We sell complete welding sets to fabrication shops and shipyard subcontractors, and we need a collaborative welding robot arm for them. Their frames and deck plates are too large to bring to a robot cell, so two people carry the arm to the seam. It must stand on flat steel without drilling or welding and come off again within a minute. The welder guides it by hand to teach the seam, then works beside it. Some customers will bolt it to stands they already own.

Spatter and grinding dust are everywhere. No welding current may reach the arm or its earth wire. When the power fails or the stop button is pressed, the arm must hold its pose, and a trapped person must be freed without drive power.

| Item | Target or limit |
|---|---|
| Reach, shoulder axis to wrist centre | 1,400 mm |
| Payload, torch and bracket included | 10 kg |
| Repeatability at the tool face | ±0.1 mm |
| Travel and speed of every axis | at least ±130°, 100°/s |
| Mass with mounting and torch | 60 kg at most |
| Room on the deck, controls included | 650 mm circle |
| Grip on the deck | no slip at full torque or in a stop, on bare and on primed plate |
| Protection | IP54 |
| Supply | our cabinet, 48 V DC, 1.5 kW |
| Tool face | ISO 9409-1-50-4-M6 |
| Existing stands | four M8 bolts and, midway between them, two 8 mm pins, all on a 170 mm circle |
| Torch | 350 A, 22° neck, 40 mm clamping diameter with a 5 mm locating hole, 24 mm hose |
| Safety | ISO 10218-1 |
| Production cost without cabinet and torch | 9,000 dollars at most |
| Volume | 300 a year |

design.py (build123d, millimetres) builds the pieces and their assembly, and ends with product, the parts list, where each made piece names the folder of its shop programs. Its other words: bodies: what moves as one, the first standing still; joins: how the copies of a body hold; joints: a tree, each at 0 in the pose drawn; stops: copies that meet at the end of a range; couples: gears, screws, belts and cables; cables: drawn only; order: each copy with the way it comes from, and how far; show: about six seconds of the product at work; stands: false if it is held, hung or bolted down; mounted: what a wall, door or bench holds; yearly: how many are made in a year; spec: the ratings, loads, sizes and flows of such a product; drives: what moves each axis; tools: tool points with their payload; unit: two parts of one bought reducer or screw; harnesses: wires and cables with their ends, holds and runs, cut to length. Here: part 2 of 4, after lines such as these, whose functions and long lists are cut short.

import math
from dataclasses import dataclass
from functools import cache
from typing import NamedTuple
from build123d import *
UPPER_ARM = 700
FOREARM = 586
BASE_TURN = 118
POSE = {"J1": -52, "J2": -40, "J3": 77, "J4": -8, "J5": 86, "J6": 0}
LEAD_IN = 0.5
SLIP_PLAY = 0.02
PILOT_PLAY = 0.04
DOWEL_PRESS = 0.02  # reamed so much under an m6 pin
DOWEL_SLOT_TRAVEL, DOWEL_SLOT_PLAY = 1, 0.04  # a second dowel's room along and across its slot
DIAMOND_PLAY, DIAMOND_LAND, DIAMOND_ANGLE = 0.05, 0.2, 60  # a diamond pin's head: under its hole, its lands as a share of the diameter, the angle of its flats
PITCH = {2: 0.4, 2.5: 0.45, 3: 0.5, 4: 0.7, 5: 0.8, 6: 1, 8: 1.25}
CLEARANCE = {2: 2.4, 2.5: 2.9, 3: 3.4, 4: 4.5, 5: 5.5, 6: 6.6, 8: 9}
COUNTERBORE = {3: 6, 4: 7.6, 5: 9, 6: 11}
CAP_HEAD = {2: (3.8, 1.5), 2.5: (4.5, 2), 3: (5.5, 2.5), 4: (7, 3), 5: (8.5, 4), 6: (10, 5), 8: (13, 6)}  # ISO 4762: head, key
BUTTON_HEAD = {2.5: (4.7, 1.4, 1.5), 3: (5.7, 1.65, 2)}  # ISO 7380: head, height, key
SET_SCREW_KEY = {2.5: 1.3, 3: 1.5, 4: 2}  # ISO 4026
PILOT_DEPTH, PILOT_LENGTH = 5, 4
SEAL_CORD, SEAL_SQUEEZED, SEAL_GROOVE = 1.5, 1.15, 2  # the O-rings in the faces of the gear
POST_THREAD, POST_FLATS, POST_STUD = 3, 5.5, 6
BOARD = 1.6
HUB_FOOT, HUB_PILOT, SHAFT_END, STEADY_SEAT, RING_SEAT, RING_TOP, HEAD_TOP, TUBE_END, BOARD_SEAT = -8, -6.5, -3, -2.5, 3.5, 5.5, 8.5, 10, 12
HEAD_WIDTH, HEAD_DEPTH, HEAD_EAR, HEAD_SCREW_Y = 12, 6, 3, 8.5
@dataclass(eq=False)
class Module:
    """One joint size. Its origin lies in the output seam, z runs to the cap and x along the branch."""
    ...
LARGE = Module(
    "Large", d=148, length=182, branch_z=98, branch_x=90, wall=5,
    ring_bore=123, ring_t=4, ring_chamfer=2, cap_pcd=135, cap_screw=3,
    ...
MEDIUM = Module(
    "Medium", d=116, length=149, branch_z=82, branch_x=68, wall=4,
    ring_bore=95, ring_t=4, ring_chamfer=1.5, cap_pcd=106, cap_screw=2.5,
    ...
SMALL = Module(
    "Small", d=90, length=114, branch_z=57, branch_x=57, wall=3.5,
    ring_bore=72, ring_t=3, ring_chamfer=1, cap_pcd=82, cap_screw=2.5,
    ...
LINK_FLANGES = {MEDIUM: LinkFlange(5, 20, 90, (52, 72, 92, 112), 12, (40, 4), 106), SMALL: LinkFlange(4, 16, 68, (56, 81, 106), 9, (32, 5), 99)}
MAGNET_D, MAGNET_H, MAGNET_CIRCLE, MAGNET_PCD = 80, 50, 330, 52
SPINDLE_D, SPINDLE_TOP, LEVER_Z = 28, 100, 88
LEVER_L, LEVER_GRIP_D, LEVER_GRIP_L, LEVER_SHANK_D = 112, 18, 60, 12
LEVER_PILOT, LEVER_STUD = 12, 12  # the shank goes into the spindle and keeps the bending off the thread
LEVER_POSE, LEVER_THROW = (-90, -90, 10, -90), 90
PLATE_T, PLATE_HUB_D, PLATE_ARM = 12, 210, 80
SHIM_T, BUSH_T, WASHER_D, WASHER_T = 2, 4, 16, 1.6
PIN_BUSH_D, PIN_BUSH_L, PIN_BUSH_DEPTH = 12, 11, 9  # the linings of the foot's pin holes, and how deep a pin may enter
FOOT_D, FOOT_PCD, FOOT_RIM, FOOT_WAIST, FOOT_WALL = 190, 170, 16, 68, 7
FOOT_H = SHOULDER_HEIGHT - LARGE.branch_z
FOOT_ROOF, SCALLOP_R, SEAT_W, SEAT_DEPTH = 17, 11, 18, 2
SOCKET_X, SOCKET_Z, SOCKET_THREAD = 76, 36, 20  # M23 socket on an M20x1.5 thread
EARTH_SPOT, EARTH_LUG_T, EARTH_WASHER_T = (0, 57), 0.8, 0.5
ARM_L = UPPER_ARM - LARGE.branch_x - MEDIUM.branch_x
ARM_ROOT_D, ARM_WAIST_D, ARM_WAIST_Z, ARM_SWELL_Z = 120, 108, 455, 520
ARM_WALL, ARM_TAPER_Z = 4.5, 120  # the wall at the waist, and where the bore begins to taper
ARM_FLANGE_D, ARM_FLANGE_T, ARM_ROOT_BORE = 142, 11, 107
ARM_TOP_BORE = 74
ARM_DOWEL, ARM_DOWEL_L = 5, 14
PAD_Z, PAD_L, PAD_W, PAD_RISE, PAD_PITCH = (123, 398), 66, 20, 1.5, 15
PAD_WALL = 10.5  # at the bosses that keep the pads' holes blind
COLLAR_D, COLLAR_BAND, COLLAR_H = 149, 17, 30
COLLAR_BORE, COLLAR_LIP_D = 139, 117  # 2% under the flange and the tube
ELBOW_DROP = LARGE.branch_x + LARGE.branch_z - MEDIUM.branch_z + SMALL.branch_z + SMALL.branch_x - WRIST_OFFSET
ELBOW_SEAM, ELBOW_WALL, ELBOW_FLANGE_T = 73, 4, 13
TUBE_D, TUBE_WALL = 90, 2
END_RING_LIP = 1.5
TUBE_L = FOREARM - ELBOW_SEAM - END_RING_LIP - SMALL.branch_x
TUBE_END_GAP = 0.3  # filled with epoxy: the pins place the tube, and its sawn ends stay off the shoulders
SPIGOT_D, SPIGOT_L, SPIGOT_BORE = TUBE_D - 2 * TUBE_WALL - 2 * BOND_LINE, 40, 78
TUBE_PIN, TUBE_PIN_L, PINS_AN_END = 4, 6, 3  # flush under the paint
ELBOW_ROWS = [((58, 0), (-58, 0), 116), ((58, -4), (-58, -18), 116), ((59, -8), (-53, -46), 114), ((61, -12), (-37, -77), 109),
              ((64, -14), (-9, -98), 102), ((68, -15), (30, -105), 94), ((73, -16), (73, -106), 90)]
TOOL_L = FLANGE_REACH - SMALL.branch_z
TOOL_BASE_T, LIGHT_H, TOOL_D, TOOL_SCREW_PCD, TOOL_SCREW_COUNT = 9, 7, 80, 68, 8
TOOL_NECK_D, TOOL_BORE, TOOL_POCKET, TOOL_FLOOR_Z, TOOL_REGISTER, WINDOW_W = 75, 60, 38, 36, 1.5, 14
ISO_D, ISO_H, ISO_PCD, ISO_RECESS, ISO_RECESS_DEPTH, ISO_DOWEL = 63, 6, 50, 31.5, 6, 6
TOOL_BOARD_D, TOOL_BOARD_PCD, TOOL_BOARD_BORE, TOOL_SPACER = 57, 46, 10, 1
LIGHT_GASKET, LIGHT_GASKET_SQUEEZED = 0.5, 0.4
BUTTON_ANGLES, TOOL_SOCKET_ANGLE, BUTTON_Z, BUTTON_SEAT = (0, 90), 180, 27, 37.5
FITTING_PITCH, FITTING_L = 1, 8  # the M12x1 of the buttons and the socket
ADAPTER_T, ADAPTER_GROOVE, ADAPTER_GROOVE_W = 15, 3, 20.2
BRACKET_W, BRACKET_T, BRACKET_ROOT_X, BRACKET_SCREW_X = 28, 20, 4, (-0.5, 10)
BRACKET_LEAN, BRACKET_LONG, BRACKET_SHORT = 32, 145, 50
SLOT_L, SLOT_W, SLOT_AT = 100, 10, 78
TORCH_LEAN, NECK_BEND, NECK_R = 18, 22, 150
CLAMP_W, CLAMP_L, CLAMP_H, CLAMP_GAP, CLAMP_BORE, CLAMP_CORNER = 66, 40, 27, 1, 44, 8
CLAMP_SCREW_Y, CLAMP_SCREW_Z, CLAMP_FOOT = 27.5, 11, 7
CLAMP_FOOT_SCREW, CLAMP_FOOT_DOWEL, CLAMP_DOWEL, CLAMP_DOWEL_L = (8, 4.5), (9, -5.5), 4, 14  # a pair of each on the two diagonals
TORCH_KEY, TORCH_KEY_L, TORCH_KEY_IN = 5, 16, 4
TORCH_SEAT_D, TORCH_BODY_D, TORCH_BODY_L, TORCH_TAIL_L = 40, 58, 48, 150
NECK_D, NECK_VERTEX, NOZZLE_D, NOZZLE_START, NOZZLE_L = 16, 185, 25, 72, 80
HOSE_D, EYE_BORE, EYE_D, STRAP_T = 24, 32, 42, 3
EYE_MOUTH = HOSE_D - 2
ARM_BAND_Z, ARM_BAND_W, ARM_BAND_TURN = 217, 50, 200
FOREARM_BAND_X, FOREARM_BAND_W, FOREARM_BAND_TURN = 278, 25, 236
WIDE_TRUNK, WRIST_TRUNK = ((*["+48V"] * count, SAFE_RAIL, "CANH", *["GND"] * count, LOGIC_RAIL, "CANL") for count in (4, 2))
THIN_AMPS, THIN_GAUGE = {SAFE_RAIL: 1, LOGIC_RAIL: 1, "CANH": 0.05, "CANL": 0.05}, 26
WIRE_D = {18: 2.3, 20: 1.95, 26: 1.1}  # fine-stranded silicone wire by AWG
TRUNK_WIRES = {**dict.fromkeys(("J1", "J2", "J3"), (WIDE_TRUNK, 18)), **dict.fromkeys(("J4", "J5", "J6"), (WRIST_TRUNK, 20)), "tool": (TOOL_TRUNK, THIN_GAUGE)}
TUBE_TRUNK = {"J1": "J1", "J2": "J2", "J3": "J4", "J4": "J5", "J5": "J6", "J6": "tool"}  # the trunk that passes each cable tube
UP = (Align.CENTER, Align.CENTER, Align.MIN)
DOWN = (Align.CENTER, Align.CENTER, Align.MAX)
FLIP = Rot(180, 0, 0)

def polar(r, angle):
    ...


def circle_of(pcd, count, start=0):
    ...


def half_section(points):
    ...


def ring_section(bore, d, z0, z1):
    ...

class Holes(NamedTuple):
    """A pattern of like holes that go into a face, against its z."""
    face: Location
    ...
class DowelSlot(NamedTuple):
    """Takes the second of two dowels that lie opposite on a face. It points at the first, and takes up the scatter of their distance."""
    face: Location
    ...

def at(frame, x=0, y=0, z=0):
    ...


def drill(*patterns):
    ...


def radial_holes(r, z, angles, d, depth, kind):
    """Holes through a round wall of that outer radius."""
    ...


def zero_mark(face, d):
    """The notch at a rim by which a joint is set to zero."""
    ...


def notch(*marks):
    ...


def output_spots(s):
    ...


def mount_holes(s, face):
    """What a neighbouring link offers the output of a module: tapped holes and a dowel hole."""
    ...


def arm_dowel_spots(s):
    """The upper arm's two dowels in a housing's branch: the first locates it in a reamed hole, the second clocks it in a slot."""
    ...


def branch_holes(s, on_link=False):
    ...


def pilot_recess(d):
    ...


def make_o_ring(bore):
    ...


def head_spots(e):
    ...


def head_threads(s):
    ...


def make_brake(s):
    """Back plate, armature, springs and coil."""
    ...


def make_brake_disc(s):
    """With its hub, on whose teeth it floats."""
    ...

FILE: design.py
@cache
def make_reading_head(e):
    foot, tip = e.motor_ring[1] / 2 + 1, e.output_ring[0] / 2 + 1
    with BuildPart() as head:
        with BuildSketch(Plane.XZ):
            Polygon((foot, 0), (foot + HEAD_DEPTH, 0), (foot + HEAD_DEPTH, HEAD_TOP), (tip, HEAD_TOP), (tip, RING_TOP + 0.5), (foot, RING_TOP + 0.5), align=None)
        extrude(amount=HEAD_WIDTH / 2, both=True)
        with BuildSketch():
            with Locations((head_spots(e)[0][0], 0)):
                SlotCenterToCenter(2 * HEAD_SCREW_Y, 4, rotation=90)
            with Locations(*head_spots(e)):
                Circle(1.1, mode=Mode.SUBTRACT)
        extrude(amount=HEAD_EAR)
    return head.part


def trunk_d(to):
    nets, gauge = TRUNK_WIRES[to]
    return round(1.2 * math.hypot(*[WIRE_D[THIN_GAUGE if net in THIN_AMPS else gauge] for net in nets]), 1)


GROMMET_HEAD = 4


def make_grommet(joint):
    """A rubber bush in the mouth of the cable tube. Only its head grips the trunk, which is free to twist over the whole tube."""
    r, bore = AXES[joint].module.encoder.tube[0] / 2 + 0.1, trunk_d(TUBE_TRUNK[joint]) / 2
    with BuildPart() as grommet:
        revolve(half_section([(bore, -GROMMET_HEAD, 0.5), (r + 1.5, -GROMMET_HEAD, 1), (r + 1.5, 0), (r, 0), (r, 5.5, 0.5), (r - 1.3, 5.5), (r - 1.3, 1), (bore, -0.5)]), Axis.Z)
    return grommet.part


# ================================================================ standard parts
@cache
def make_cap_screw(d, length):
    head, key = CAP_HEAD[d]
    with BuildPart() as screw:
        revolve(half_section([(0, -length), (d / 2, -length, 0.12 * d), (d / 2, 0), (head / 2, 0), (head / 2, d, 0.1 * d), (0, d)]), Axis.Z)
        with BuildSketch(Plane.XY.offset(d)):
            RegularPolygon(key / 2, 6, major_radius=False)
        extrude(amount=-0.55 * d, mode=Mode.SUBTRACT)
    return screw.part


@cache
def make_button_screw(d, length):
    head, height, key = BUTTON_HEAD[d]
    with BuildPart() as screw:
        revolve(half_section([(0, -length), (d / 2, -length, 0.12 * d), (d / 2, 0), (head / 2, 0), (head / 2, 0.25), (0.45 * head, 0.4 * height), (0.22 * head, height), (0, height)]), Axis.Z)
        with BuildSketch(Plane.XY.offset(height)):
            RegularPolygon(key / 2, 6, major_radius=False)
        extrude(amount=-0.7 * height, mode=Mode.SUBTRACT)
    return screw.part


@cache
def make_set_screw(d, length):
    with BuildPart() as screw:
        revolve(half_section([(0, -length), (d / 2, -length, 0.12 * d), (d / 2, 0), (0, 0)]), Axis.Z)
        with BuildSketch():
            RegularPolygon(SET_SCREW_KEY[d] / 2, 6, major_radius=False)
        extrude(amount=-0.39 * length, mode=Mode.SUBTRACT)
    return screw.part


@cache
def make_dowel(d, length):
    with BuildPart() as dowel:
        revolve(half_section([(0, 0), (d / 2, 0, 0.1 * d), (d / 2, length, 0.1 * d), (0, length)]), Axis.Z)
    return dowel.part


def diamond_pin_lengths(s):
    """The round shank, which ends just under the output flange's face, and the head."""
    shank = s.bolt + 2 + s.flange_t - 0.5
    return shank, 4 * s.bolt - shank


def make_diamond_pin(s):
    """Clocks the gear, which its register centres. It is pressed in with its two lands along the screws' circle, so that the gear's hole may lie further in or out."""
    (shank, head), r, lead = diamond_pin_lengths(s), (s.bolt - DIAMOND_PLAY) / 2, 0.1 * s.bolt
    land, slope = DIAMOND_LAND * s.bolt / 2, math.tan(math.radians(DIAMOND_ANGLE / 2))
    waist = land + slope * math.sqrt(r ** 2 - land ** 2)
    with BuildPart() as pin:
        revolve(half_section([(0, 0), (s.bolt / 2, 0, lead), (s.bolt / 2, shank), (r, shank), (r, shank + head, lead), (0, shank + head)]), Axis.Z)
        with BuildSketch(Plane.XY.offset(shank)):
            Circle(s.bolt)
            Polygon((waist, 0), (0, waist / slope), (-waist, 0), (0, -waist / slope), align=None, mode=Mode.SUBTRACT)
        extrude(amount=head, mode=Mode.SUBTRACT)
    return pin.part


@cache
def make_washer(bore, d, thickness):
    with BuildPart() as washer:
        revolve(ring_section(bore, d, 0, thickness), Axis.Z)
    return washer.part


def post_thread(length):
    return Holes(Pos(0, 0, length), [(0, 0)], POST_THREAD, POST_STUD, "tap")


@cache
def make_post(length):
    with BuildPart() as post:
        with BuildSketch():
            RegularPolygon(POST_FLATS / 2, 6, major_radius=False, rotation=30)
        extrude(amount=length)
        Cylinder(POST_THREAD / 2, POST_STUD, align=DOWN)
        drill(post_thread(length))
    return post.part


# ================================================================ magnetic base
MAGNET_FRAMES = [Rot(0, 0, 45 + 90 * k) * Pos(MAGNET_CIRCLE / 2, 0) for k in range(4)]
MAGNET_THREADS = Holes(Pos(0, 0, MAGNET_H), circle_of(MAGNET_PCD, 4, 45), 6, 10, "tap")
LEVER_THREAD = Holes(Pos(SPINDLE_D / 2 - 2, 0, LEVER_Z) * Rot(0, 90, 0), [(0, 0)], 8, SPINDLE_D - 2, "tap", True, (LEVER_SHANK_D, LEVER_PILOT))
FOOT_BOLTS, FOOT_DOWELS = circle_of(FOOT_PCD, 4, 45), circle_of(FOOT_PCD, 2, 90)
PLATE_TOP = Pos(0, 0, PLATE_T)
PLATE_HOLES = [Holes(PLATE_TOP, [tuple(at(f, x, y)[:2]) for f in MAGNET_FRAMES for x, y in MAGNET_THREADS.spots], CLEARANCE[6], PLATE_T, through=True, counterbore=(COUNTERBORE[6], 4)),
               Holes(PLATE_TOP, FOOT_BOLTS, 8, PLATE_T, "tap", True), Holes(PLATE_TOP, FOOT_DOWELS, 8, PLATE_T, "ream", True)]
STOP_Z, STOP_R, STOP_D = 38, 16, 6


def make_magnet():
    """Pole housing with the fixed magnet; an arc slot ends the half turn of the rotor."""
    with BuildPart() as magnet:
        revolve(half_section([(0, 1), (21, 1), (21, 0), (MAGNET_D / 2, 0, 1.5), (MAGNET_D / 2, MAGNET_H, 1.5), (SPINDLE_D / 2 + 0.05, MAGNET_H),
                              (SPINDLE_D / 2 + 0.05, 35.1), (20.1, 35.1), (20.1, 19), (0, 19)]), Axis.Z)
        with BuildSketch(Plane.XY.offset(STOP_Z - 0.5)):
            SlotArc(Edge.make_circle(STOP_R, Plane.XY, -LEVER_THROW, LEVER_THROW), STOP_D + 0.02)
        extrude(amount=STOP_D + 1, mode=Mode.SUBTRACT)
        drill(MAGNET_THREADS)
    return magnet.part


def make_magnet_rotor():
    with BuildPart() as rotor:
        revolve(half_section([(0, 19), (20, 19), (20, 35), (SPINDLE_D / 2, 35), (SPINDLE_D / 2, SPINDLE_TOP, 3), (0, SPINDLE_TOP)]), Axis.Z)
        with Locations((STOP_R, 0, STOP_Z)):
            Cylinder(STOP_D / 2, STOP_D, align=UP)
        with Locations(LEVER_THREAD.face):
            Cylinder(LEVER_SHANK_D / 2 + 0.5, 4, align=UP, mode=Mode.SUBTRACT)
        drill(LEVER_THREAD)
    return rotor.part


LEVER_RELIEF, LEVER_SHANK_R = (6.2, 3), (LEVER_SHANK_D - PILOT_PLAY) / 2
LEVER_OUTLINE = [(0, -LEVER_STUD), (4, -LEVER_STUD, 1), (4, -LEVER_RELIEF[1]), (LEVER_RELIEF[0] / 2, -LEVER_RELIEF[1]), (LEVER_RELIEF[0] / 2, 0), (LEVER_SHANK_R, 0, LEAD_IN),
                 (LEVER_SHANK_R, LEVER_L - LEVER_GRIP_L - 6), (LEVER_GRIP_D / 2, LEVER_L - LEVER_GRIP_L), (LEVER_GRIP_D / 2, LEVER_L, 2), (0, LEVER_L)]


def make_magnet_lever():
    with BuildPart() as lever:
        revolve(half_section(LEVER_OUTLINE), Axis.Z)
    return lever.part


def base_plate_outline():
    with BuildSketch() as outline:
        Circle(PLATE_HUB_D / 2)
        for turn in (45, -45):
            SlotCenterToCenter(MAGNET_CIRCLE, PLATE_ARM, rotation=turn)
        fillet([v for v in outline.vertices() if math.hypot(v.X, v.Y) < PLATE_HUB_D / 2 + 1 and abs(v.Y) > 1], 60)
        with Locations(*MAGNET_FRAMES):
            Circle(SPINDLE_D / 2 + 1, mode=Mode.SUBTRACT)
    return outline.sketch


def make_base_plate():
    with BuildPart() as plate:
        extrude(base_plate_outline(), PLATE_T)
        drill(*PLATE_HOLES)
    return plate.part


def make_insulating_bush():
    bore, sleeve, length = 8.1, CLEARANCE[8] - 0.1, FOOT_RIM + SHIM_T / 2
    with BuildPart() as bush:
        revolve(half_section([(bore / 2, -length), (sleeve / 2, -length), (sleeve / 2, 0), (WASHER_D / 2, 0), (WASHER_D / 2, BUSH_T), (bore / 2, BUSH_T)]), Axis.Z)
    return bush.part


def make_insulating_shim():
    """With the bushes on the bolts and the ceramic dowels, it keeps the welding current out of the arm's earth wire."""
    with BuildPart() as shim:
        with BuildSketch():
            Circle(FOOT_D / 2)
            with Locations(*FOOT_BOLTS, *FOOT_DOWELS):
                Circle(CLEARANCE[8] / 2, mode=Mode.SUBTRACT)
        extrude(amount=SHIM_T)
    return shim.part


# ================================================================ foot
SOCKET_FACE = Pos(SOCKET_X, 0, SOCKET_Z) * Rot(0, 90, 0)
SOCKET_SEAT_D, SOCKET_SEAT_DEPTH = 32, FOOT_D / 2 - SOCKET_X
FOOT_BOLT_HOLES = Holes(Pos(0, 0, FOOT_RIM), FOOT_BOLTS, CLEARANCE[8], FOOT_RIM, through=True)
PIN_BUSH_HOLES = Holes(FLIP, FOOT_DOWELS, PIN_BUSH_D, PIN_BUSH_L, "ream")
FOOT_MOUNT = mount_holes(LARGE, Pos(0, 0, FOOT_H))
SOCKET_HOLE = Holes(SOCKET_FACE * Pos(0, 0, SOCKET_SEAT_DEPTH), [(0, 0)], SOCKET_THREAD, SOCKET_SEAT_DEPTH + 16, "tap", True, (SOCKET_SEAT_D, SOCKET_SEAT_DEPTH), 1.5)
EARTH_HOLE = Holes(Pos(0, 0, FOOT_H - FOOT_ROOF) * FLIP, [EARTH_SPOT], 4, 8.5, "tap", counterbore=(12, 0.5))
FOOT_MOUTH = 70
FOOT_MARK = zero_mark(Pos(0, 0, FOOT_H) * Rot(0, 0, 180), LARGE.d)
SOCKET_PINS = [*circle_of(14, len(WIDE_TRUNK)), (0, 0)]


def foot_skin(stock=0):
    """The outside as cast; stock is left on the sole and the top."""
    r, waist, draft = FOOT_D / 2, LARGE.d / 2, 0.02
    with BuildPart() as skin:
        with BuildSketch(Plane.XZ):
            with BuildLine():
                rim, neck = (r - draft * FOOT_RIM, FOOT_RIM), (waist + draft * (FOOT_H - FOOT_WAIST), FOOT_WAIST)
                Polyline(neck, (waist - draft * stock, FOOT_H + stock), (0, FOOT_H + stock), (0, -stock), (r + draft * stock, -stock), rim)
                RadiusArc(rim, neck, 160)
            make_face()
        revolve(axis=Axis.Z)
        for turn in range(45, 360, 90):
            for z, lean in ((FOOT_RIM + SEAT_DEPTH, 0), (FOOT_WAIST + 2, 1.2)):
                with BuildSketch(Plane.XY.offset(z).rotated((0, 0, turn))):
                    with Locations((FOOT_PCD / 2 + 1.2 + SCALLOP_R, 0)):
                        SlotCenterToCenter(2 * SCALLOP_R, 2 * (SCALLOP_R - 0.4 + lean))
            loft(mode=Mode.SUBTRACT)
    return skin.part


def foot_room(stock=0):
    r, waist, roof = FOOT_D / 2, LARGE.d / 2, FOOT_H - FOOT_ROOF
    with BuildPart() as room:
        with BuildSketch(Plane.XZ):
            with BuildLine():
                Polyline((waist - FOOT_WALL, roof), (FOOT_MOUTH / 2 + 0.7, roof), (FOOT_MOUTH / 2 - 0.7 * stock / FOOT_ROOF, FOOT_H + stock), (0, FOOT_H + stock), (0, -stock),
                         (r - 10 + stock / 12, -stock), (r - 11, 12))
                RadiusArc((r - 11, 12), (waist - FOOT_WALL, roof), 110)
            make_face()
        revolve(axis=Axis.Z)
        for spots, radius in ((FOOT_BOLTS, SCALLOP_R + FOOT_WALL), (FOOT_DOWELS, PIN_BUSH_D / 2 + 4), ([(SOCKET_X + 22, 0)], 30)):
            with Locations(*[(x, y, -stock) for x, y in spots]):
                Cone(radius - stock / 30, radius + roof / 30, roof + stock, align=UP, mode=Mode.SUBTRACT)
    return room.part


def make_foot():
    with BuildPart() as foot:
        add(foot_skin())
        add(foot_room(), mode=Mode.SUBTRACT)
        add(Pos(0, 0, FOOT_H) * pilot_recess(LARGE.pilot_d), mode=Mode.SUBTRACT)
        with BuildSketch(Plane.XY.offset(FOOT_RIM)):
            with PolarLocations((FOOT_PCD + SEAT_W) / 2, 4, 45):
                SlotCenterToCenter(SEAT_W, SEAT_W)
        extrude(amount=SEAT_DEPTH, mode=Mode.SUBTRACT)
        drill(FOOT_BOLT_HOLES, PIN_BUSH_HOLES, SOCKET_HOLE, EARTH_HOLE, *FOOT_MOUNT)
        notch(FOOT_MARK)
    return foot.part


def make_pin_bush(slotted=False):
    """Keeps a stand's steel pin off the foot, at its end too. The slotted one takes up the scatter of the pins' distance."""
    r = (PIN_BUSH_D - SLIP_PLAY) / 2
    with BuildPart() as bush:
        revolve(half_section([(0, 0), (r, 0), (r, PIN_BUSH_L, LEAD_IN), (0, PIN_BUSH_L)]), Axis.Z)
        with BuildSketch():
            if slotted:
                SlotCenterToCenter(DOWEL_SLOT_TRAVEL, 8 - SLIP_PLAY + DOWEL_SLOT_PLAY, rotation=90)
            else:
                Circle(8 / 2)
        extrude(amount=PIN_BUSH_DEPTH, mode=Mode.SUBTRACT)
    return bush.part


def make_base_socket():
    """M23 panel socket with twelve pins round the earth pin."""
    with BuildPart() as socket:
        with BuildSketch():
            RegularPolygon(12.5, 6, major_radius=False)
        extrude(amount=14)
        Cylinder(11.5, 32, align=UP)
        Cylinder(SOCKET_THREAD / 2, 10, align=DOWN)
        with Locations((0, 0, 18)):
            Cylinder(9.5, 14, align=UP, mode=Mode.SUBTRACT)
            with Locations(*SOCKET_PINS):
                Cylinder(0.5, 9, align=UP)
    return socket.part


TIE_MOUNT_Y, TIE_MOUNT_PEG = 36, 5


def make_tie_mount():
    """Push-in base for a cable tie, whose split peg snaps behind the elbow's flange; the cable lies along x."""
    r, grip = TIE_MOUNT_PEG / 2, ELBOW_FLANGE_T - PILOT_DEPTH
    with BuildPart() as mount:
        revolve(half_section([(0, 0), (r - 0.1, 0), (r - 0.1, -grip), (r + 0.3, -grip), (r - 0.2, -grip - 0.9), (0, -grip - 0.9)]), Axis.Z)
        Box(2, 3 * r, grip + 1, align=DOWN, mode=Mode.SUBTRACT)
        Cylinder(7, 1.5, align=UP)
        Box(9, 8, 5, align=UP)
        with Locations((0, 0, 1.5)):
            Box(4.5, 8, 2, align=UP, mode=Mode.SUBTRACT)
    return mount.part


# ================================================================ upper arm
def arm_radius(z):
    return (ARM_ROOT_D + (ARM_WAIST_D - ARM_ROOT_D) * (z - ARM_FLANGE_T) / (ARM_WAIST_Z - ARM_FLANGE_T)) / 2


def pad_face(z, side):
    return Location(Plane((0, side * (arm_radius(z) + PAD_RISE), z), (0, 0, 1), (0, side, 0)))


ARM_ROOT_HOLES = [Holes(Pos(0, 0, ARM_FLANGE_T), output_spots(LARGE), CLEARANCE[LARGE.bolt], ARM_FLANGE_T, through=True),
                  Holes(FLIP, arm_dowel_spots(LARGE), ARM_DOWEL - DOWEL_PRESS, ARM_FLANGE_T, "ream", True)]
ELBOW_SCREWS = branch_holes(MEDIUM, on_link=True)[0]
ARM_TOP_HOLES = [Holes(Pos(0, 0, ARM_L), ELBOW_SCREWS.spots, LINK_FLANGES[MEDIUM].screw, ARM_FLANGE_T, "tap", True),
                 Holes(Pos(0, 0, ARM_L), arm_dowel_spots(MEDIUM), ARM_DOWEL - DOWEL_PRESS, ARM_FLANGE_T, "ream", True)]
PAD_HOLES = [Holes(pad_face(z, side), [(k * PAD_PITCH, 0) for k in (-1, 0, 1)], 4, 6, "tap") for z in PAD_Z for side in (1, -1)]


def upper_arm_skin(stock=0):
    waist, swell = (ARM_WAIST_D / 2, ARM_WAIST_Z), (MEDIUM.d / 2 + 0.5, ARM_SWELL_Z)
    with BuildPart() as skin:
        with BuildSketch(Plane.XZ):
            with BuildLine():
                Polyline(swell, (MEDIUM.d / 2, ARM_L + stock), (0, ARM_L + stock), (0, -stock), (ARM_FLANGE_D / 2, -stock),
                         (ARM_FLANGE_D / 2, ARM_FLANGE_T), (ARM_ROOT_D / 2, ARM_FLANGE_T), waist)
                TangentArc(waist, swell, tangent=(arm_radius(1) - arm_radius(0), 1))
            make_face()
        revolve(axis=Axis.Z)
        for pad in PAD_HOLES:
            for drop in (0, 7):
                with BuildSketch(Plane(pad.face).offset(-drop)):
                    RectangleRounded(PAD_L + 4 * drop, PAD_W + 3 * drop, 4 + 1.5 * drop)
            loft()
    return skin.part


def upper_arm_room():
    root, waist, top = ARM_ROOT_BORE / 2, ARM_WAIST_D / 2 - ARM_WALL, ARM_L - ARM_FLANGE_T
    with BuildPart() as room:
        revolve(half_section([(0, 0), (root, 0), (root, ARM_TAPER_Z), (waist, ARM_WAIST_Z), (waist, ARM_WAIST_Z + 20), (MEDIUM.d / 2 - ARM_WALL, top, 3),
                              (ARM_TOP_BORE / 2, top), (ARM_TOP_BORE / 2, ARM_L), (0, ARM_L)]), Axis.Z)
        for pad in PAD_HOLES:
            for depth, width in ((PAD_WALL, 8), (ARM_WALL, 14)):
                with BuildSketch(Plane(pad.face).offset(-depth)):
                    SlotCenterToCenter(2 * PAD_PITCH, width)
            loft(mode=Mode.SUBTRACT)
    return room.part


def make_upper_arm():
    with BuildPart() as arm:
        add(upper_arm_skin())
        add(upper_arm_room(), mode=Mode.SUBTRACT)
        drill(*ARM_ROOT_HOLES, *ARM_TOP_HOLES, *PAD_HOLES)
    return arm.part


COLLAR_OUTLINE = [(COLLAR_BORE / 2, 0), (COLLAR_D / 2, 0), (COLLAR_D / 2, COLLAR_BAND, 1), (ARM_ROOT_D / 2 + 2.5, COLLAR_H), (COLLAR_LIP_D / 2, COLLAR_H),
                  (COLLAR_LIP_D / 2, COLLAR_H - 2), (COLLAR_BORE / 2, COLLAR_BAND - 1)]


def make_collar():
    """A rubber boot over the screws of the upper arm's root."""
    with BuildPart() as collar:
        revolve(half_section(COLLAR_OUTLINE), Axis.Z)
    return collar.part


# ================================================================ elbow bend and forearm
ELBOW_END = Pos(ELBOW_SEAM, 0, -ELBOW_DROP) * Rot(0, 90, 0)
ELBOW_MOUNT = mount_holes(MEDIUM, Pos(0, 0, 0))
ELBOW_MOUTH = 56
ELBOW_MARK = zero_mark(Pos(0, 0, 0), MEDIUM.d)
TIE_MOUNT_HOLE = Holes(Pos(0, 0, -PILOT_DEPTH), [(0, TIE_MOUNT_Y)], TIE_MOUNT_PEG, ELBOW_FLANGE_T - PILOT_DEPTH, through=True)


def tube_pin_holes(z, press=DOWEL_PRESS):
    """The pins centre the tube on a spigot, set J4 parallel to J3 while the epoxy cures, and back up the bond."""
    return radial_holes(TUBE_D / 2, z, range(0, 360, 360 // PINS_AN_END), TUBE_PIN - press, (TUBE_D - SPIGOT_BORE) / 2 + 1, "ream")


ELBOW_PIN_HOLES = [h._replace(face=ELBOW_END * h.face) for h in tube_pin_holes(SPIGOT_L / 2)]
TUBE_PIN_HOLES = [h for z in (SPIGOT_L / 2, TUBE_L - SPIGOT_L / 2) for h in tube_pin_holes(z, press=0)]


@cache
def elbow_loft(inset=0):
    sections = []
    for (x0, z0), (x1, z1), width in ELBOW_ROWS:
        across = Vector(x0 - x1, 0, z0 - z1)
        plane = Plane(((x0 + x1) / 2, 0, (z0 + z1) / 2), across, across.cross(Vector(0, -1, 0)))
        sections.append(Wire([Edge.make_ellipse(across.length / 2 - inset, width / 2 - inset, plane)]))
    return Solid.make_loft(sections)


def elbow_room():
    with BuildPart() as room:
        add(elbow_loft(ELBOW_WALL))
        split(bisect_by=Plane.XY.offset(-ELBOW_FLANGE_T), keep=Keep.BOTTOM)
        split(bisect_by=Plane.YZ.offset(ELBOW_SEAM - ELBOW_WALL - 1), keep=Keep.BOTTOM)
        Cylinder(ELBOW_MOUTH / 2, ELBOW_FLANGE_T + 2, align=DOWN)
        with Locations(ELBOW_END * Pos(0, 0, SPIGOT_L)):
            Cylinder(SPIGOT_BORE / 2, SPIGOT_L + 2 * ELBOW_WALL, align=DOWN)
    return room.part


def make_elbow_bend():
    with BuildPart() as spigot:
        revolve(half_section([(0, -2), (SPIGOT_D / 2, -2), (SPIGOT_D / 2, SPIGOT_L, LEAD_IN), (0, SPIGOT_L)]), Axis.Z)
    with BuildPart() as elbow:
        add(elbow_loft())
        add(ELBOW_END * spigot.part)
        add(elbow_room(), mode=Mode.SUBTRACT)
        add(pilot_recess(MEDIUM.pilot_d), mode=Mode.SUBTRACT)
        drill(*ELBOW_MOUNT, TIE_MOUNT_HOLE, *ELBOW_PIN_HOLES)
        notch(ELBOW_MARK)
    return elbow.part


def make_forearm_tube():
    with BuildPart() as tube:
        revolve(ring_section(TUBE_D - 2 * TUBE_WALL, TUBE_D, TUBE_END_GAP, TUBE_L - TUBE_END_GAP), Axis.Z)
        drill(*TUBE_PIN_HOLES)
    return tube.part


END_RING_T, END_RING_BORE, END_RING_MOUTH, END_RING_L = 8, 79, 54, END_RING_LIP + SPIGOT_L
END_RING_OUTLINE = [(END_RING_MOUTH / 2, -PILOT_LENGTH, 1), ((SMALL.pilot_d - SMALL.pilot_play) / 2, -PILOT_LENGTH, LEAD_IN), ((SMALL.pilot_d - SMALL.pilot_play) / 2, 0),
                    (TUBE_D / 2, 0), (TUBE_D / 2, END_RING_LIP), (SPIGOT_D / 2, END_RING_LIP), (SPIGOT_D / 2, END_RING_L, 1), (END_RING_BORE / 2, END_RING_L, LEAD_IN),
                    (END_RING_BORE / 2, END_RING_T), (END_RING_MOUTH / 2, END_RING_T, 1)]
WRIST_SCREWS, WRIST_DOWEL = branch_holes(SMALL, on_link=True)
END_RING_HOLES = [Holes(FLIP, WRIST_SCREWS.spots, LINK_FLANGES[SMALL].screw, END_RING_T, "tap", True),
                  Holes(FLIP, WRIST_DOWEL.spots, WRIST_DOWEL.d - DOWEL_PRESS, END_RING_T, "ream", True)]
END_RING_PIN_HOLES = [h._replace(face=Rot(0, 0, 180) * h.face) for h in tube_pin_holes(END_RING_LIP + SPIGOT_L / 2)]


def make_forearm_end_ring():
    with BuildPart() as ring:
        revolve(half_section(END_RING_OUTLINE), Axis.Z)
        drill(*END_RING_HOLES, *END_RING_PIN_HOLES)
    return ring.part


# ================================================================ tool end: z runs from the J6 seam to the flange
TOOL_SCREWS = circle_of(TOOL_SCREW_PCD, TOOL_SCREW_COUNT, 180 / TOOL_SCREW_COUNT)
TOOL_BOARD_SCREWS = [circle_of(TOOL_BOARD_PCD, TOOL_SCREW_COUNT, 180 / TOOL_SCREW_COUNT)[k] for k in (1, 4, 6)]  # between the lamps
TOOL_BASE_OUTLINE = [(SMALL.pilot_d / 2, 0, LEAD_IN), (SMALL.d / 2, 0, LEAD_IN), (SMALL.d / 2, TOOL_BASE_T, 1.5), ((TOOL_BORE - PILOT_PLAY) / 2, TOOL_BASE_T),
                     ((TOOL_BORE - PILOT_PLAY) / 2, TOOL_BASE_T + TOOL_REGISTER, LEAD_IN), (TOOL_POCKET / 2, TOOL_BASE_T + TOOL_REGISTER),
                     (TOOL_POCKET / 2, PILOT_DEPTH, LEAD_IN), (SMALL.pilot_d / 2, PILOT_DEPTH)]
TOOL_BASE_HOLES = [*mount_holes(SMALL, FLIP), Holes(FLIP, TOOL_SCREWS, 3, TOOL_BASE_T, "tap", True),
                   Holes(Pos(0, 0, PILOT_DEPTH) * FLIP, [(x, -y) for x, y in TOOL_BOARD_SCREWS], 2.5, TOOL_BASE_T + TOOL_REGISTER - PILOT_DEPTH, "tap", True)]
TOOL_BASE_MARK = zero_mark(FLIP, SMALL.d)


def make_tool_base():
    with BuildPart() as base:
        revolve(half_section(TOOL_BASE_OUTLINE), Axis.Z)
        drill(*TOOL_BASE_HOLES)
        notch(TOOL_BASE_MARK)
    return base.part


LIGHT_BORE, LIGHT_FOOT, LIGHT_TOP = TOOL_NECK_D + 0.2, TOOL_BASE_T + LIGHT_GASKET_SQUEEZED, TOOL_BASE_T + LIGHT_H - LIGHT_GASKET_SQUEEZED
LIGHT_RING_OUTLINE = [(LIGHT_BORE / 2, LIGHT_FOOT), (TOOL_D / 2 + 2, LIGHT_FOOT), (TOOL_D / 2 + 2, TOOL_BASE_T + 2), (TOOL_D / 2, LIGHT_TOP), (LIGHT_BORE / 2, LIGHT_TOP, 0.3)]


def make_light_ring():
    with BuildPart() as ring:
        revolve(half_section(LIGHT_RING_OUTLINE), Axis.Z)
    return ring.part


def make_light_ring_gasket():
    with BuildPart() as gasket:
        with BuildSketch():
            Circle(TOOL_D / 2)
            Circle(LIGHT_BORE / 2, mode=Mode.SUBTRACT)
        extrude(amount=LIGHT_GASKET)
    return gasket.part


def tool_side(angle, r=BUTTON_SEAT):
    return Rot(0, 0, angle) * Pos(r, 0, BUTTON_Z) * Rot(0, 90, 0)

TOOL_FLANGE_OUTLINE = [(TOOL_BORE / 2, TOOL_BASE_T, LEAD_IN), (TOOL_NECK_D / 2, TOOL_BASE_T, LEAD_IN), (TOOL_NECK_D / 2, TOOL_BASE_T + LIGHT_H), (TOOL_D / 2, TOOL_BASE_T + LIGHT_H),
                       (TOOL_D / 2, TOOL_L - ISO_H, 1), (ISO_D / 2, TOOL_L - ISO_H), (ISO_D / 2, TOOL_L, LEAD_IN), (ISO_RECESS / 2, TOOL_L, LEAD_IN),
                       (ISO_RECESS / 2, TOOL_L - ISO_RECESS_DEPTH), (0, TOOL_L - ISO_RECESS_DEPTH), (0, TOOL_FLOOR_Z + 4), (TOOL_POCKET / 2, TOOL_FLOOR_Z + 4),
                       (TOOL_POCKET / 2, TOOL_FLOOR_Z), (TOOL_BORE / 2, TOOL_FLOOR_Z)]
ISO_SCREWS = circle_of(ISO_PCD, 4, 45)
TOOL_FLANGE_HOLES = [Holes(Pos(0, 0, TOOL_L), TOOL_SCREWS, CLEARANCE[3], TOOL_L - TOOL_BASE_T, through=True, counterbore=(COUNTERBORE[3], 11)),
                     Holes(Pos(0, 0, TOOL_L), ISO_SCREWS, 6, 8.5, "tap"), Holes(Pos(0, 0, TOOL_L), circle_of(ISO_PCD, 1), ISO_DOWEL, 7, "ream")]
TOOL_SIDE_HOLES = [Holes(tool_side(angle, TOOL_D / 2), [(0, 0)], 12, 12, "tap", True, (16, TOOL_D / 2 - BUTTON_SEAT), FITTING_PITCH) for angle in (*BUTTON_ANGLES, TOOL_SOCKET_ANGLE)]
WINDOW_H = LIGHT_H - 1  # the side-view LEDs at the board's rim shine through windows between the screws into the ring


def make_tool_flange():
    with BuildPart() as flange:
        revolve(half_section(TOOL_FLANGE_OUTLINE), Axis.Z)
        with BuildSketch(Plane.XY.offset(TOOL_BASE_T)):
            with PolarLocations(TOOL_SCREW_PCD / 2, TOOL_SCREW_COUNT):
                Rectangle(16, WINDOW_W)
        extrude(amount=WINDOW_H, mode=Mode.SUBTRACT)
        drill(*TOOL_FLANGE_HOLES, *TOOL_SIDE_HOLES)
    return flange.part


def make_tool_board():
    with BuildPart() as board:
        with BuildSketch():
            Circle(TOOL_BOARD_D / 2)
            Circle(TOOL_BOARD_BORE / 2, mode=Mode.SUBTRACT)
            with Locations(*TOOL_BOARD_SCREWS):
                Circle(2.7 / 2, mode=Mode.SUBTRACT)
        extrude(amount=BOARD)
    return board.part


def make_button():
    with BuildPart() as button:
        revolve(half_section([(0, -FITTING_L), (6, -FITTING_L), (6, 0), (7.5, 0), (7.5, 2.5, 0.8), (5, 2.5), (5, 1), (4.5, 1), (4.5, 2.8, 0.4), (0, 2.8)]), Axis.Z)
    return button.part


def make_tool_socket():
    """M8 socket with eight contacts."""
    with BuildPart() as socket:
        revolve(half_section([(0, -FITTING_L), (6, -FITTING_L), (6, 0), (7.5, 0), (7.5, 2.5, 0.5), (4, 2.5), (4, -4), (2.8, -4), (2.8, 2), (0, 2)]), Axis.Z)
        with Locations((0, 0, 2), *[(x, y, 2) for x, y in circle_of(3.6, 7)]):
            Hole(0.35, 4)
    return socket.part


# ================================================================ torch bracket, in the frame of the tool end
BRACKET_Z = TOOL_L + ADAPTER_T - ADAPTER_GROOVE
BRACKET_ROOT = Pos(BRACKET_ROOT_X, 0, BRACKET_Z) * Rot(0, BRACKET_LEAN, 0)
BRACKET_KNEE = BRACKET_ROOT * Pos(0, 0, BRACKET_LONG) * Rot(0, 90 - TORCH_LEAN - BRACKET_LEAN, 0)
BRACKET_END = BRACKET_KNEE * Pos(0, 0, BRACKET_SHORT)
CLAMP_CENTRE = BRACKET_END * Pos(0, 0, CLAMP_BORE / 2 + CLAMP_FOOT + 3) * Rot(0, -90, 0)
ADAPTER_OUTLINE = [(0, TOOL_L - 5), ((ISO_RECESS - PILOT_PLAY) / 2, TOOL_L - 5, LEAD_IN), ((ISO_RECESS - PILOT_PLAY) / 2, TOOL_L), (ISO_D / 2 + 2, TOOL_L, LEAD_IN),
                   (ISO_D / 2 + 2, TOOL_L + ADAPTER_T, 1), (0, TOOL_L + ADAPTER_T)]
ADAPTER_TOP = Pos(0, 0, TOOL_L + ADAPTER_T)
BRACKET_SCREWS = [(x, 0) for x in BRACKET_SCREW_X]
ADAPTER_HOLES = [Holes(ADAPTER_TOP, ISO_SCREWS, CLEARANCE[6], ADAPTER_T, through=True, counterbore=(COUNTERBORE[6], 6)),
                 Holes(Pos(0, 0, BRACKET_Z), circle_of(ISO_PCD, 1), ISO_DOWEL - DOWEL_PRESS, BRACKET_Z - TOOL_L, "ream", True),
                 Holes(Pos(0, 0, TOOL_L - 5) * FLIP, BRACKET_SCREWS, CLEARANCE[5], BRACKET_Z - TOOL_L + 5, through=True, counterbore=(COUNTERBORE[5], 8))]
CLAMP_FOOT_SCREWS, CLAMP_FOOT_DOWELS = ([(x, y), (-x, -y)] for x, y in (CLAMP_FOOT_SCREW, CLAMP_FOOT_DOWEL))
BRACKET_HOLES = [Holes(Pos(0, 0, BRACKET_Z) * FLIP, BRACKET_SCREWS, 5, 8.5, "tap"), Holes(BRACKET_END, CLAMP_FOOT_SCREWS, 5, 13, "tap"),
                 Holes(BRACKET_END, CLAMP_FOOT_DOWELS, CLAMP_DOWEL - DOWEL_PRESS, CLAMP_DOWEL_L / 2, "ream")]


def make_torch_adapter():
    with BuildPart() as adapter:
        revolve(half_section(ADAPTER_OUTLINE), Axis.Z)
        with Locations((0, 0, BRACKET_Z)):
            Box(2 * ISO_D, ADAPTER_GROOVE_W, ADAPTER_GROOVE, align=UP, mode=Mode.SUBTRACT)
        drill(*ADAPTER_HOLES)
    return adapter.part


def bracket_outline():
    """The cranked arm seen from the side, with x along the tool's x and y along its z."""
    crank = math.tan(math.radians(90 - TORCH_LEAN - BRACKET_LEAN) / 2)
    sides = [[(BRACKET_ROOT_X + half / math.cos(math.radians(BRACKET_LEAN)), BRACKET_Z),
              tuple((BRACKET_KNEE * Pos(half, 0, half * crank)).position)[::2], tuple((BRACKET_END * Pos(half, 0)).position)[::2]] for half in (BRACKET_W / 2, -BRACKET_W / 2)]
    with BuildSketch() as outline:
        Polygon(*sides[0], *sides[1][::-1], align=None)
        fillet([outline.vertices().sort_by_distance((*side[1], 0))[0] for side in sides], 12)
    return outline.sketch


def bracket_slot():
    with BuildSketch() as slot:
        with Locations(tuple(at(BRACKET_ROOT, z=SLOT_AT)[::2])):
            SlotOverall(SLOT_L, SLOT_W, rotation=90 - BRACKET_LEAN)
    return slot.sketch


def make_torch_bracket():
    with BuildPart() as bracket:
        extrude(Plane.XZ * bracket_outline(), BRACKET_T / 2, both=True)
        extrude(Plane.XZ * bracket_slot(), BRACKET_T, both=True, mode=Mode.SUBTRACT)
        drill(*BRACKET_HOLES)
    return bracket.part


# The clamp and the torch share a frame: z runs along the torch toward its tip, x away from the bracket.
CLAMP_SCREWS = [(z, y) for z in (CLAMP_SCREW_Z, -CLAMP_SCREW_Z) for y in (CLAMP_SCREW_Y, -CLAMP_SCREW_Y)]
CLAMP_BACK = CLAMP_BORE / 2 + CLAMP_FOOT + 3
CLAMP_SPLIT = Pos(-CLAMP_GAP / 2, 0) * Rot(0, 90, 0)
CLAMP_SEAT_HOLES = [Holes(CLAMP_SPLIT, CLAMP_SCREWS, 4, 12, "tap"),
                    Holes(CLAMP_SPLIT, BRACKET_HOLES[1].spots, CLEARANCE[5], CLAMP_BACK - CLAMP_GAP / 2, through=True, counterbore=(COUNTERBORE[5], CLAMP_BORE / 2 + 5))]
CLAMP_SEAT_DOWELS = [(x, -y) for x, y in CLAMP_FOOT_DOWELS]
CLAMP_DOWEL_HOLE = Holes(CLAMP_SPLIT * Pos(0, 0, CLAMP_GAP / 2 - CLAMP_BACK) * FLIP, CLAMP_SEAT_DOWELS[:1], CLAMP_DOWEL, CLAMP_DOWEL_L / 2 + 0.5, "ream")
CLAMP_DOWEL_SLOT = DowelSlot(CLAMP_DOWEL_HOLE.face, CLAMP_SEAT_DOWELS[1], CLAMP_DOWEL, CLAMP_DOWEL_HOLE.depth)
# A ceramic pin stands in the seat, passes the sleeve's slit and enters the torch's locating hole: the torch goes back one way only, and stays insulated.
TORCH_KEY_HOLE = Holes(CLAMP_DOWEL_HOLE.face, [(0, 0)], TORCH_KEY, CLAMP_BACK - CLAMP_BORE / 2 + 0.5, "ream", True)
TORCH_LOCATING_HOLE = Holes(Pos(-TORCH_SEAT_D / 2, 0) * Rot(0, -90, 0), [(0, 0)], TORCH_KEY, TORCH_KEY_IN + 0.5)
CLAMP_CAP_HOLES = Holes(Pos(CLAMP_H, 0) * Rot(0, 90, 0), CLAMP_SCREWS, CLEARANCE[4], CLAMP_H - CLAMP_GAP / 2, through=True, counterbore=(COUNTERBORE[4], 16))


def clamp_outline(back):
    """Half of the clamp, from the split to x = back."""
    split_x = math.copysign(CLAMP_GAP / 2, back)
    with BuildSketch() as outline:
        with Locations(((split_x + back) / 2, 0)):
            Rectangle(abs(back - split_x), CLAMP_W)
        chamfer([v for v in outline.vertices() if abs(v.X - back) < 0.01], CLAMP_CORNER)
        Circle(CLAMP_BORE / 2, mode=Mode.SUBTRACT)
    return outline.sketch


def make_clamp_seat():
    with BuildPart() as seat:
        extrude(clamp_outline(-CLAMP_BACK), CLAMP_L / 2, both=True)
        extrude(CLAMP_DOWEL_SLOT.outline(), -CLAMP_DOWEL_SLOT.depth, mode=Mode.SUBTRACT)
        chamfer(seat.edges(Select.LAST).group_by(Axis.X)[0], LEAD_IN)
        drill(*CLAMP_SEAT_HOLES, CLAMP_DOWEL_HOLE, TORCH_KEY_HOLE)
    return seat.part


def make_clamp_cap():
    with BuildPart() as cap:
        extrude(clamp_outline(CLAMP_H), CLAMP_L / 2, both=True)
        drill(CLAMP_CAP_HOLES)
    return cap.part


SLEEVE_FLANGE, SLEEVE_SLIT = 3, TORCH_KEY + 1
SLEEVE_OUTLINE = [(TORCH_SEAT_D / 2, -CLAMP_L / 2, LEAD_IN), (CLAMP_BORE / 2, -CLAMP_L / 2, LEAD_IN), (CLAMP_BORE / 2, CLAMP_L / 2), (CLAMP_BORE / 2 + 4, CLAMP_L / 2),
                  (CLAMP_BORE / 2 + 4, CLAMP_L / 2 + SLEEVE_FLANGE), (TORCH_SEAT_D / 2, CLAMP_L / 2 + SLEEVE_FLANGE, LEAD_IN)]


def make_insulating_sleeve():
    """Keeps the welding current off the arm; slit, so that the clamp closes it on the torch."""
    with BuildPart() as sleeve:
        revolve(half_section(SLEEVE_OUTLINE), Axis.Z)
        with Locations((-CLAMP_BORE / 2, 0)):
            Box(CLAMP_BORE / 2, SLEEVE_SLIT, 2 * CLAMP_L, mode=Mode.SUBTRACT)
    return sleeve.part


TORCH_NOSE = CLAMP_L / 2 + SLEEVE_FLANGE + TORCH_BODY_L
NOZZLE_FRAME = Pos(0, 0, NECK_VERTEX) * Rot(0, -NECK_BEND, 0) * Pos(0, 0, NOZZLE_START)
LINER_BORE, NECK_SOCKET = 5, 15


def make_torch_body():
    front, rear, tail = CLAMP_L / 2 + SLEEVE_FLANGE, -CLAMP_L / 2, -TORCH_TAIL_L
    ribs = [point for z in range(tail + 4, -100, 8) for point in ((14, z), (15.5, z + 1), (15.5, z + 4), (14, z + 5))]
    with BuildPart() as body:
        revolve(half_section([(LINER_BORE / 2, tail), (14, tail), *ribs, (14, -96), (17, -94), (TORCH_SEAT_D / 2, rear - 25), (TORCH_SEAT_D / 2, front),
                              (TORCH_BODY_D / 2 - 3, front, 1), (TORCH_BODY_D / 2 - 3, TORCH_NOSE - 14), (TORCH_BODY_D / 2, TORCH_NOSE - 12), (TORCH_BODY_D / 2, TORCH_NOSE, 2),
                              (11, TORCH_NOSE), (11, TORCH_NOSE + NECK_SOCKET, 2), (NECK_D / 2, TORCH_NOSE + NECK_SOCKET), (NECK_D / 2, TORCH_NOSE), (LINER_BORE / 2, TORCH_NOSE)]), Axis.Z)
        drill(TORCH_LOCATING_HOLE)
    return body.part


def make_torch_neck():
    with BuildPart() as neck:
        with BuildLine() as path:
            FilletPolyline((0, 0, TORCH_NOSE), (0, 0, NECK_VERTEX), (NOZZLE_FRAME * Pos(0, 0, NECK_SOCKET)).position, radius=NECK_R)
        with BuildSketch(Plane.XY.offset(TORCH_NOSE)):
            Circle(NECK_D / 2)
            Circle(LINER_BORE / 2, mode=Mode.SUBTRACT)
        sweep(path=path.line)
    return neck.part


def make_gas_nozzle():
    with BuildPart() as nozzle:
        revolve(half_section([(NECK_D / 2, 0), (NOZZLE_D / 2, 0, 2), (NOZZLE_D / 2, NOZZLE_L - 25), (9.5, NOZZLE_L), (8, NOZZLE_L),
                              (NOZZLE_D / 2 - 2, NOZZLE_L - 25), (NOZZLE_D / 2 - 2, NECK_SOCKET), (NECK_D / 2, NECK_SOCKET)]), Axis.Z)
    return nozzle.part


def make_contact_tip():
    """With its gas diffuser."""
    with BuildPart() as tip:
        revolve(half_section([(LINER_BORE / 2, NECK_SOCKET), (7, NECK_SOCKET), (7, 45, 1), (4, 45), (4, NOZZLE_L - 6), (2, NOZZLE_L + 1), (0.7, NOZZLE_L + 1), (0.7, 42), (LINER_BORE / 2, 40)]), Axis.Z)
        with Locations((0, 0, 30)):
            Cylinder(1.2, NECK_D, rotation=(90, 0, 0), mode=Mode.SUBTRACT)
    return tip.part


# ================================================================ hose holders: z along the link, x toward the hose
def eye_x(link_r):
    return link_r + EYE_D / 2


def band_outline(link_r, grown=0):
    """What a strap drawn tight round the link and the hose eye encloses."""
    angle = math.degrees(math.acos((link_r - EYE_D / 2) / eye_x(link_r)))
    (x0, y0), (x1, y1) = polar(link_r + grown, angle), polar(EYE_D / 2 + grown, angle)
    x1 += eye_x(link_r)
    with BuildSketch() as outline:
        with BuildLine():
            ThreePointArc((x0, y0), (-link_r - grown, 0), (x0, -y0))
            Line((x0, -y0), (x1, -y1))
            ThreePointArc((x1, -y1), (link_r + EYE_D + grown, 0), (x1, y1))
            Line((x1, y1), (x0, y0))
        make_face()
    return outline.sketch


def make_hose_saddle(link_r, width):
    """The hose is pushed in through the mouth between the feet before the saddle is strapped on."""
    with BuildPart() as flare:
        revolve(half_section([(0, -width / 2), (EYE_BORE / 2 + 3, -width / 2), (EYE_BORE / 2, -4), (EYE_BORE / 2, 4), (EYE_BORE / 2 + 3, width / 2), (0, width / 2)]), Axis.Z)
    with BuildPart() as saddle:
        extrude(band_outline(link_r), width / 2, both=True)
        split(bisect_by=Plane.YZ.offset(0.8 * link_r))
        Cylinder(link_r, width, mode=Mode.SUBTRACT)
        Box(2 * eye_x(link_r), EYE_MOUTH, width, mode=Mode.SUBTRACT)
        with Locations((eye_x(link_r), 0)):
            add(flare.part, mode=Mode.SUBTRACT)
    return saddle.part


def make_hose_strap(link_r, width):
    with BuildPart() as strap:
        extrude(band_outline(link_r, STRAP_T), width / 2, both=True)
        extrude(band_outline(link_r, -0.2), width / 2, both=True, mode=Mode.SUBTRACT)
    return strap.part


ARM_BAND = (round(arm_radius(ARM_BAND_Z - ARM_BAND_W / 2), 1), ARM_BAND_W)
FOREARM_BAND = (TUBE_D / 2, FOREARM_BAND_W)


class Axle(NamedTuple):
    """One of the six axes: its module, the frames of its housing and of its output, and the bodies that carry them."""
    module: Module
    housing: Location
    output: Location
    housing_body: str
    output_body: str


FLOOR = Rot(0, 0, BASE_TURN)
PLATE = FLOOR * Pos(0, 0, MAGNET_H)
FOOT = PLATE * Pos(0, 0, PLATE_T + SHIM_T)
J1_OUT = FOOT * Pos(0, 0, FOOT_H)
J1 = J1_OUT * Rot(0, 0, POSE["J1"])
J2 = J1 * LARGE.branch * Rot(0, 0, 180 + POSE["J2"])
ARM = J2 * LARGE.branch
J3 = J2 * Pos(UPPER_ARM, 0, LARGE.branch_z - MEDIUM.branch_z) * Rot(0, 0, 180)
ELBOW = J3 * Rot(0, 0, 180 + POSE["J3"])
TUBE = ELBOW * ELBOW_END
J4 = ELBOW * Pos(FOREARM, 0, SMALL.branch_z - ELBOW_DROP) * Rot(0, 180, 0)
J5 = J4 * Rot(0, 0, 180 + POSE["J4"]) * SMALL.branch.inverse()
J6 = J5 * Rot(0, 0, 180 + POSE["J5"]) * SMALL.branch.inverse()
TOOL = J6 * Rot(0, 0, 180 + POSE["J6"]) * FLIP
TORCH = TOOL * CLAMP_CENTRE
END_RING = J4 * SMALL.branch
ARM_EYE = ARM * Pos(0, 0, ARM_BAND_Z) * Rot(0, 0, ARM_BAND_TURN)
FOREARM_EYE = TUBE * Pos(0, 0, FOREARM_BAND_X - ELBOW_SEAM) * Rot(0, 0, FOREARM_BAND_TURN)
MAGNETS = [FLOOR * f for f in MAGNET_FRAMES]
LEVERS = [f * Rot(0, 0, turn) for f, turn in zip(MAGNETS, LEVER_POSE)]
TIE_MOUNT = ELBOW * Pos(0, TIE_MOUNT_Y, -ELBOW_FLANGE_T) * FLIP
AXES = {"J1": Axle(LARGE, J1, J1_OUT, "shoulder", "base"),
        "J2": Axle(LARGE, J2, J1 * LARGE.branch, "upper arm", "shoulder"),
        "J3": Axle(MEDIUM, J3, ELBOW, "upper arm", "forearm"),
        "J4": Axle(SMALL, J4, J5 * SMALL.branch, "forearm", "wrist 1"),
        "J5": Axle(SMALL, J5, J6 * SMALL.branch, "wrist 1", "wrist 2"),
        "J6": Axle(SMALL, J6, TOOL * FLIP, "wrist 2", "tool")}

# ================================================================ parts lists
WHITE, ORANGE, BRIGHT = "#e6e5e0 paint", "#e8551c paint", "aluminium"
A356, AL6061 = "aluminium A356", "aluminium 6061-T6"
PHENOLIC = "bakelite"  # cotton-phenolic laminate


def made(folder, material, finish, **more):
    return {"folder": folder, "material": material, "finish": finish, **more}


def bought(name, material, finish, grams, **more):
    return {"bought": name, "material": material, "finish": finish, "grams": round(grams, 1), **more}


def male(d, pitch, length):
    return {"male": True, "d": d, "pitch": pitch, "from": [0, 0, 0], "to": [0, 0, -length]}


def cap_screw(d, length):
    return make_cap_screw(d, length), {"bought": f"ISO4762 M{d}x{length}"}


def set_screw(d, length):
    return make_set_screw(d, length), {"bought": f"ISO4026 M{d}x{length}"}


def o_ring(bore):
    return make_o_ring(bore), {"bought": f"ORING {bore}x{SEAL_CORD}"}


def diamond_pin(s):
    pin, (shank, head) = make_diamond_pin(s), diamond_pin_lengths(s)
    return pin, bought(f"diamond locating pin, hardened and ground, shank {s.bolt} m6 x {shank:g}, head {s.bolt - DIAMOND_PLAY:g} x {head:g}", "steel", "steel", pin.volume * 0.00785)


def post(length):
    threads = [male(POST_THREAD, PITCH[POST_THREAD], POST_STUD), *post_thread(length).threads()]
    return make_post(length), bought(f"hexagon post M3x{length}, male-female", "brass", "brass", 0.2 * length, threads=threads)


def bearing_ring(bearing, make):
    """The 6803 and 6804 are stock bearings; the thin sections are bought by name."""
    ring = make(bearing)
    if bearing[0] in ("6803", "6804"):
        return ring, {"bought": f"BEARING {bearing[0]}"}
    return ring, bought("ball bearing {}-2RS, {} x {} x {}".format(*bearing), "bearing steel", "steel", ring.volume * 0.0056)


def brake_parts(s, torque):
    brake, here = f"spring-applied brake {s.brake_d} x {s.brake_l}, 48 V 8 W, {torque} N m", [Pos(0, 0, 0)]
    return {"brake": (make_brake(s), bought(brake, "steel", "blackened steel", 0.9 * s.grams["brake"], threads=head_threads(s).threads()), "housing", here),
            "brake disc": (make_brake_disc(s), bought(brake, "steel", "steel", 0.1 * s.grams["brake"]), "rotor", here)}
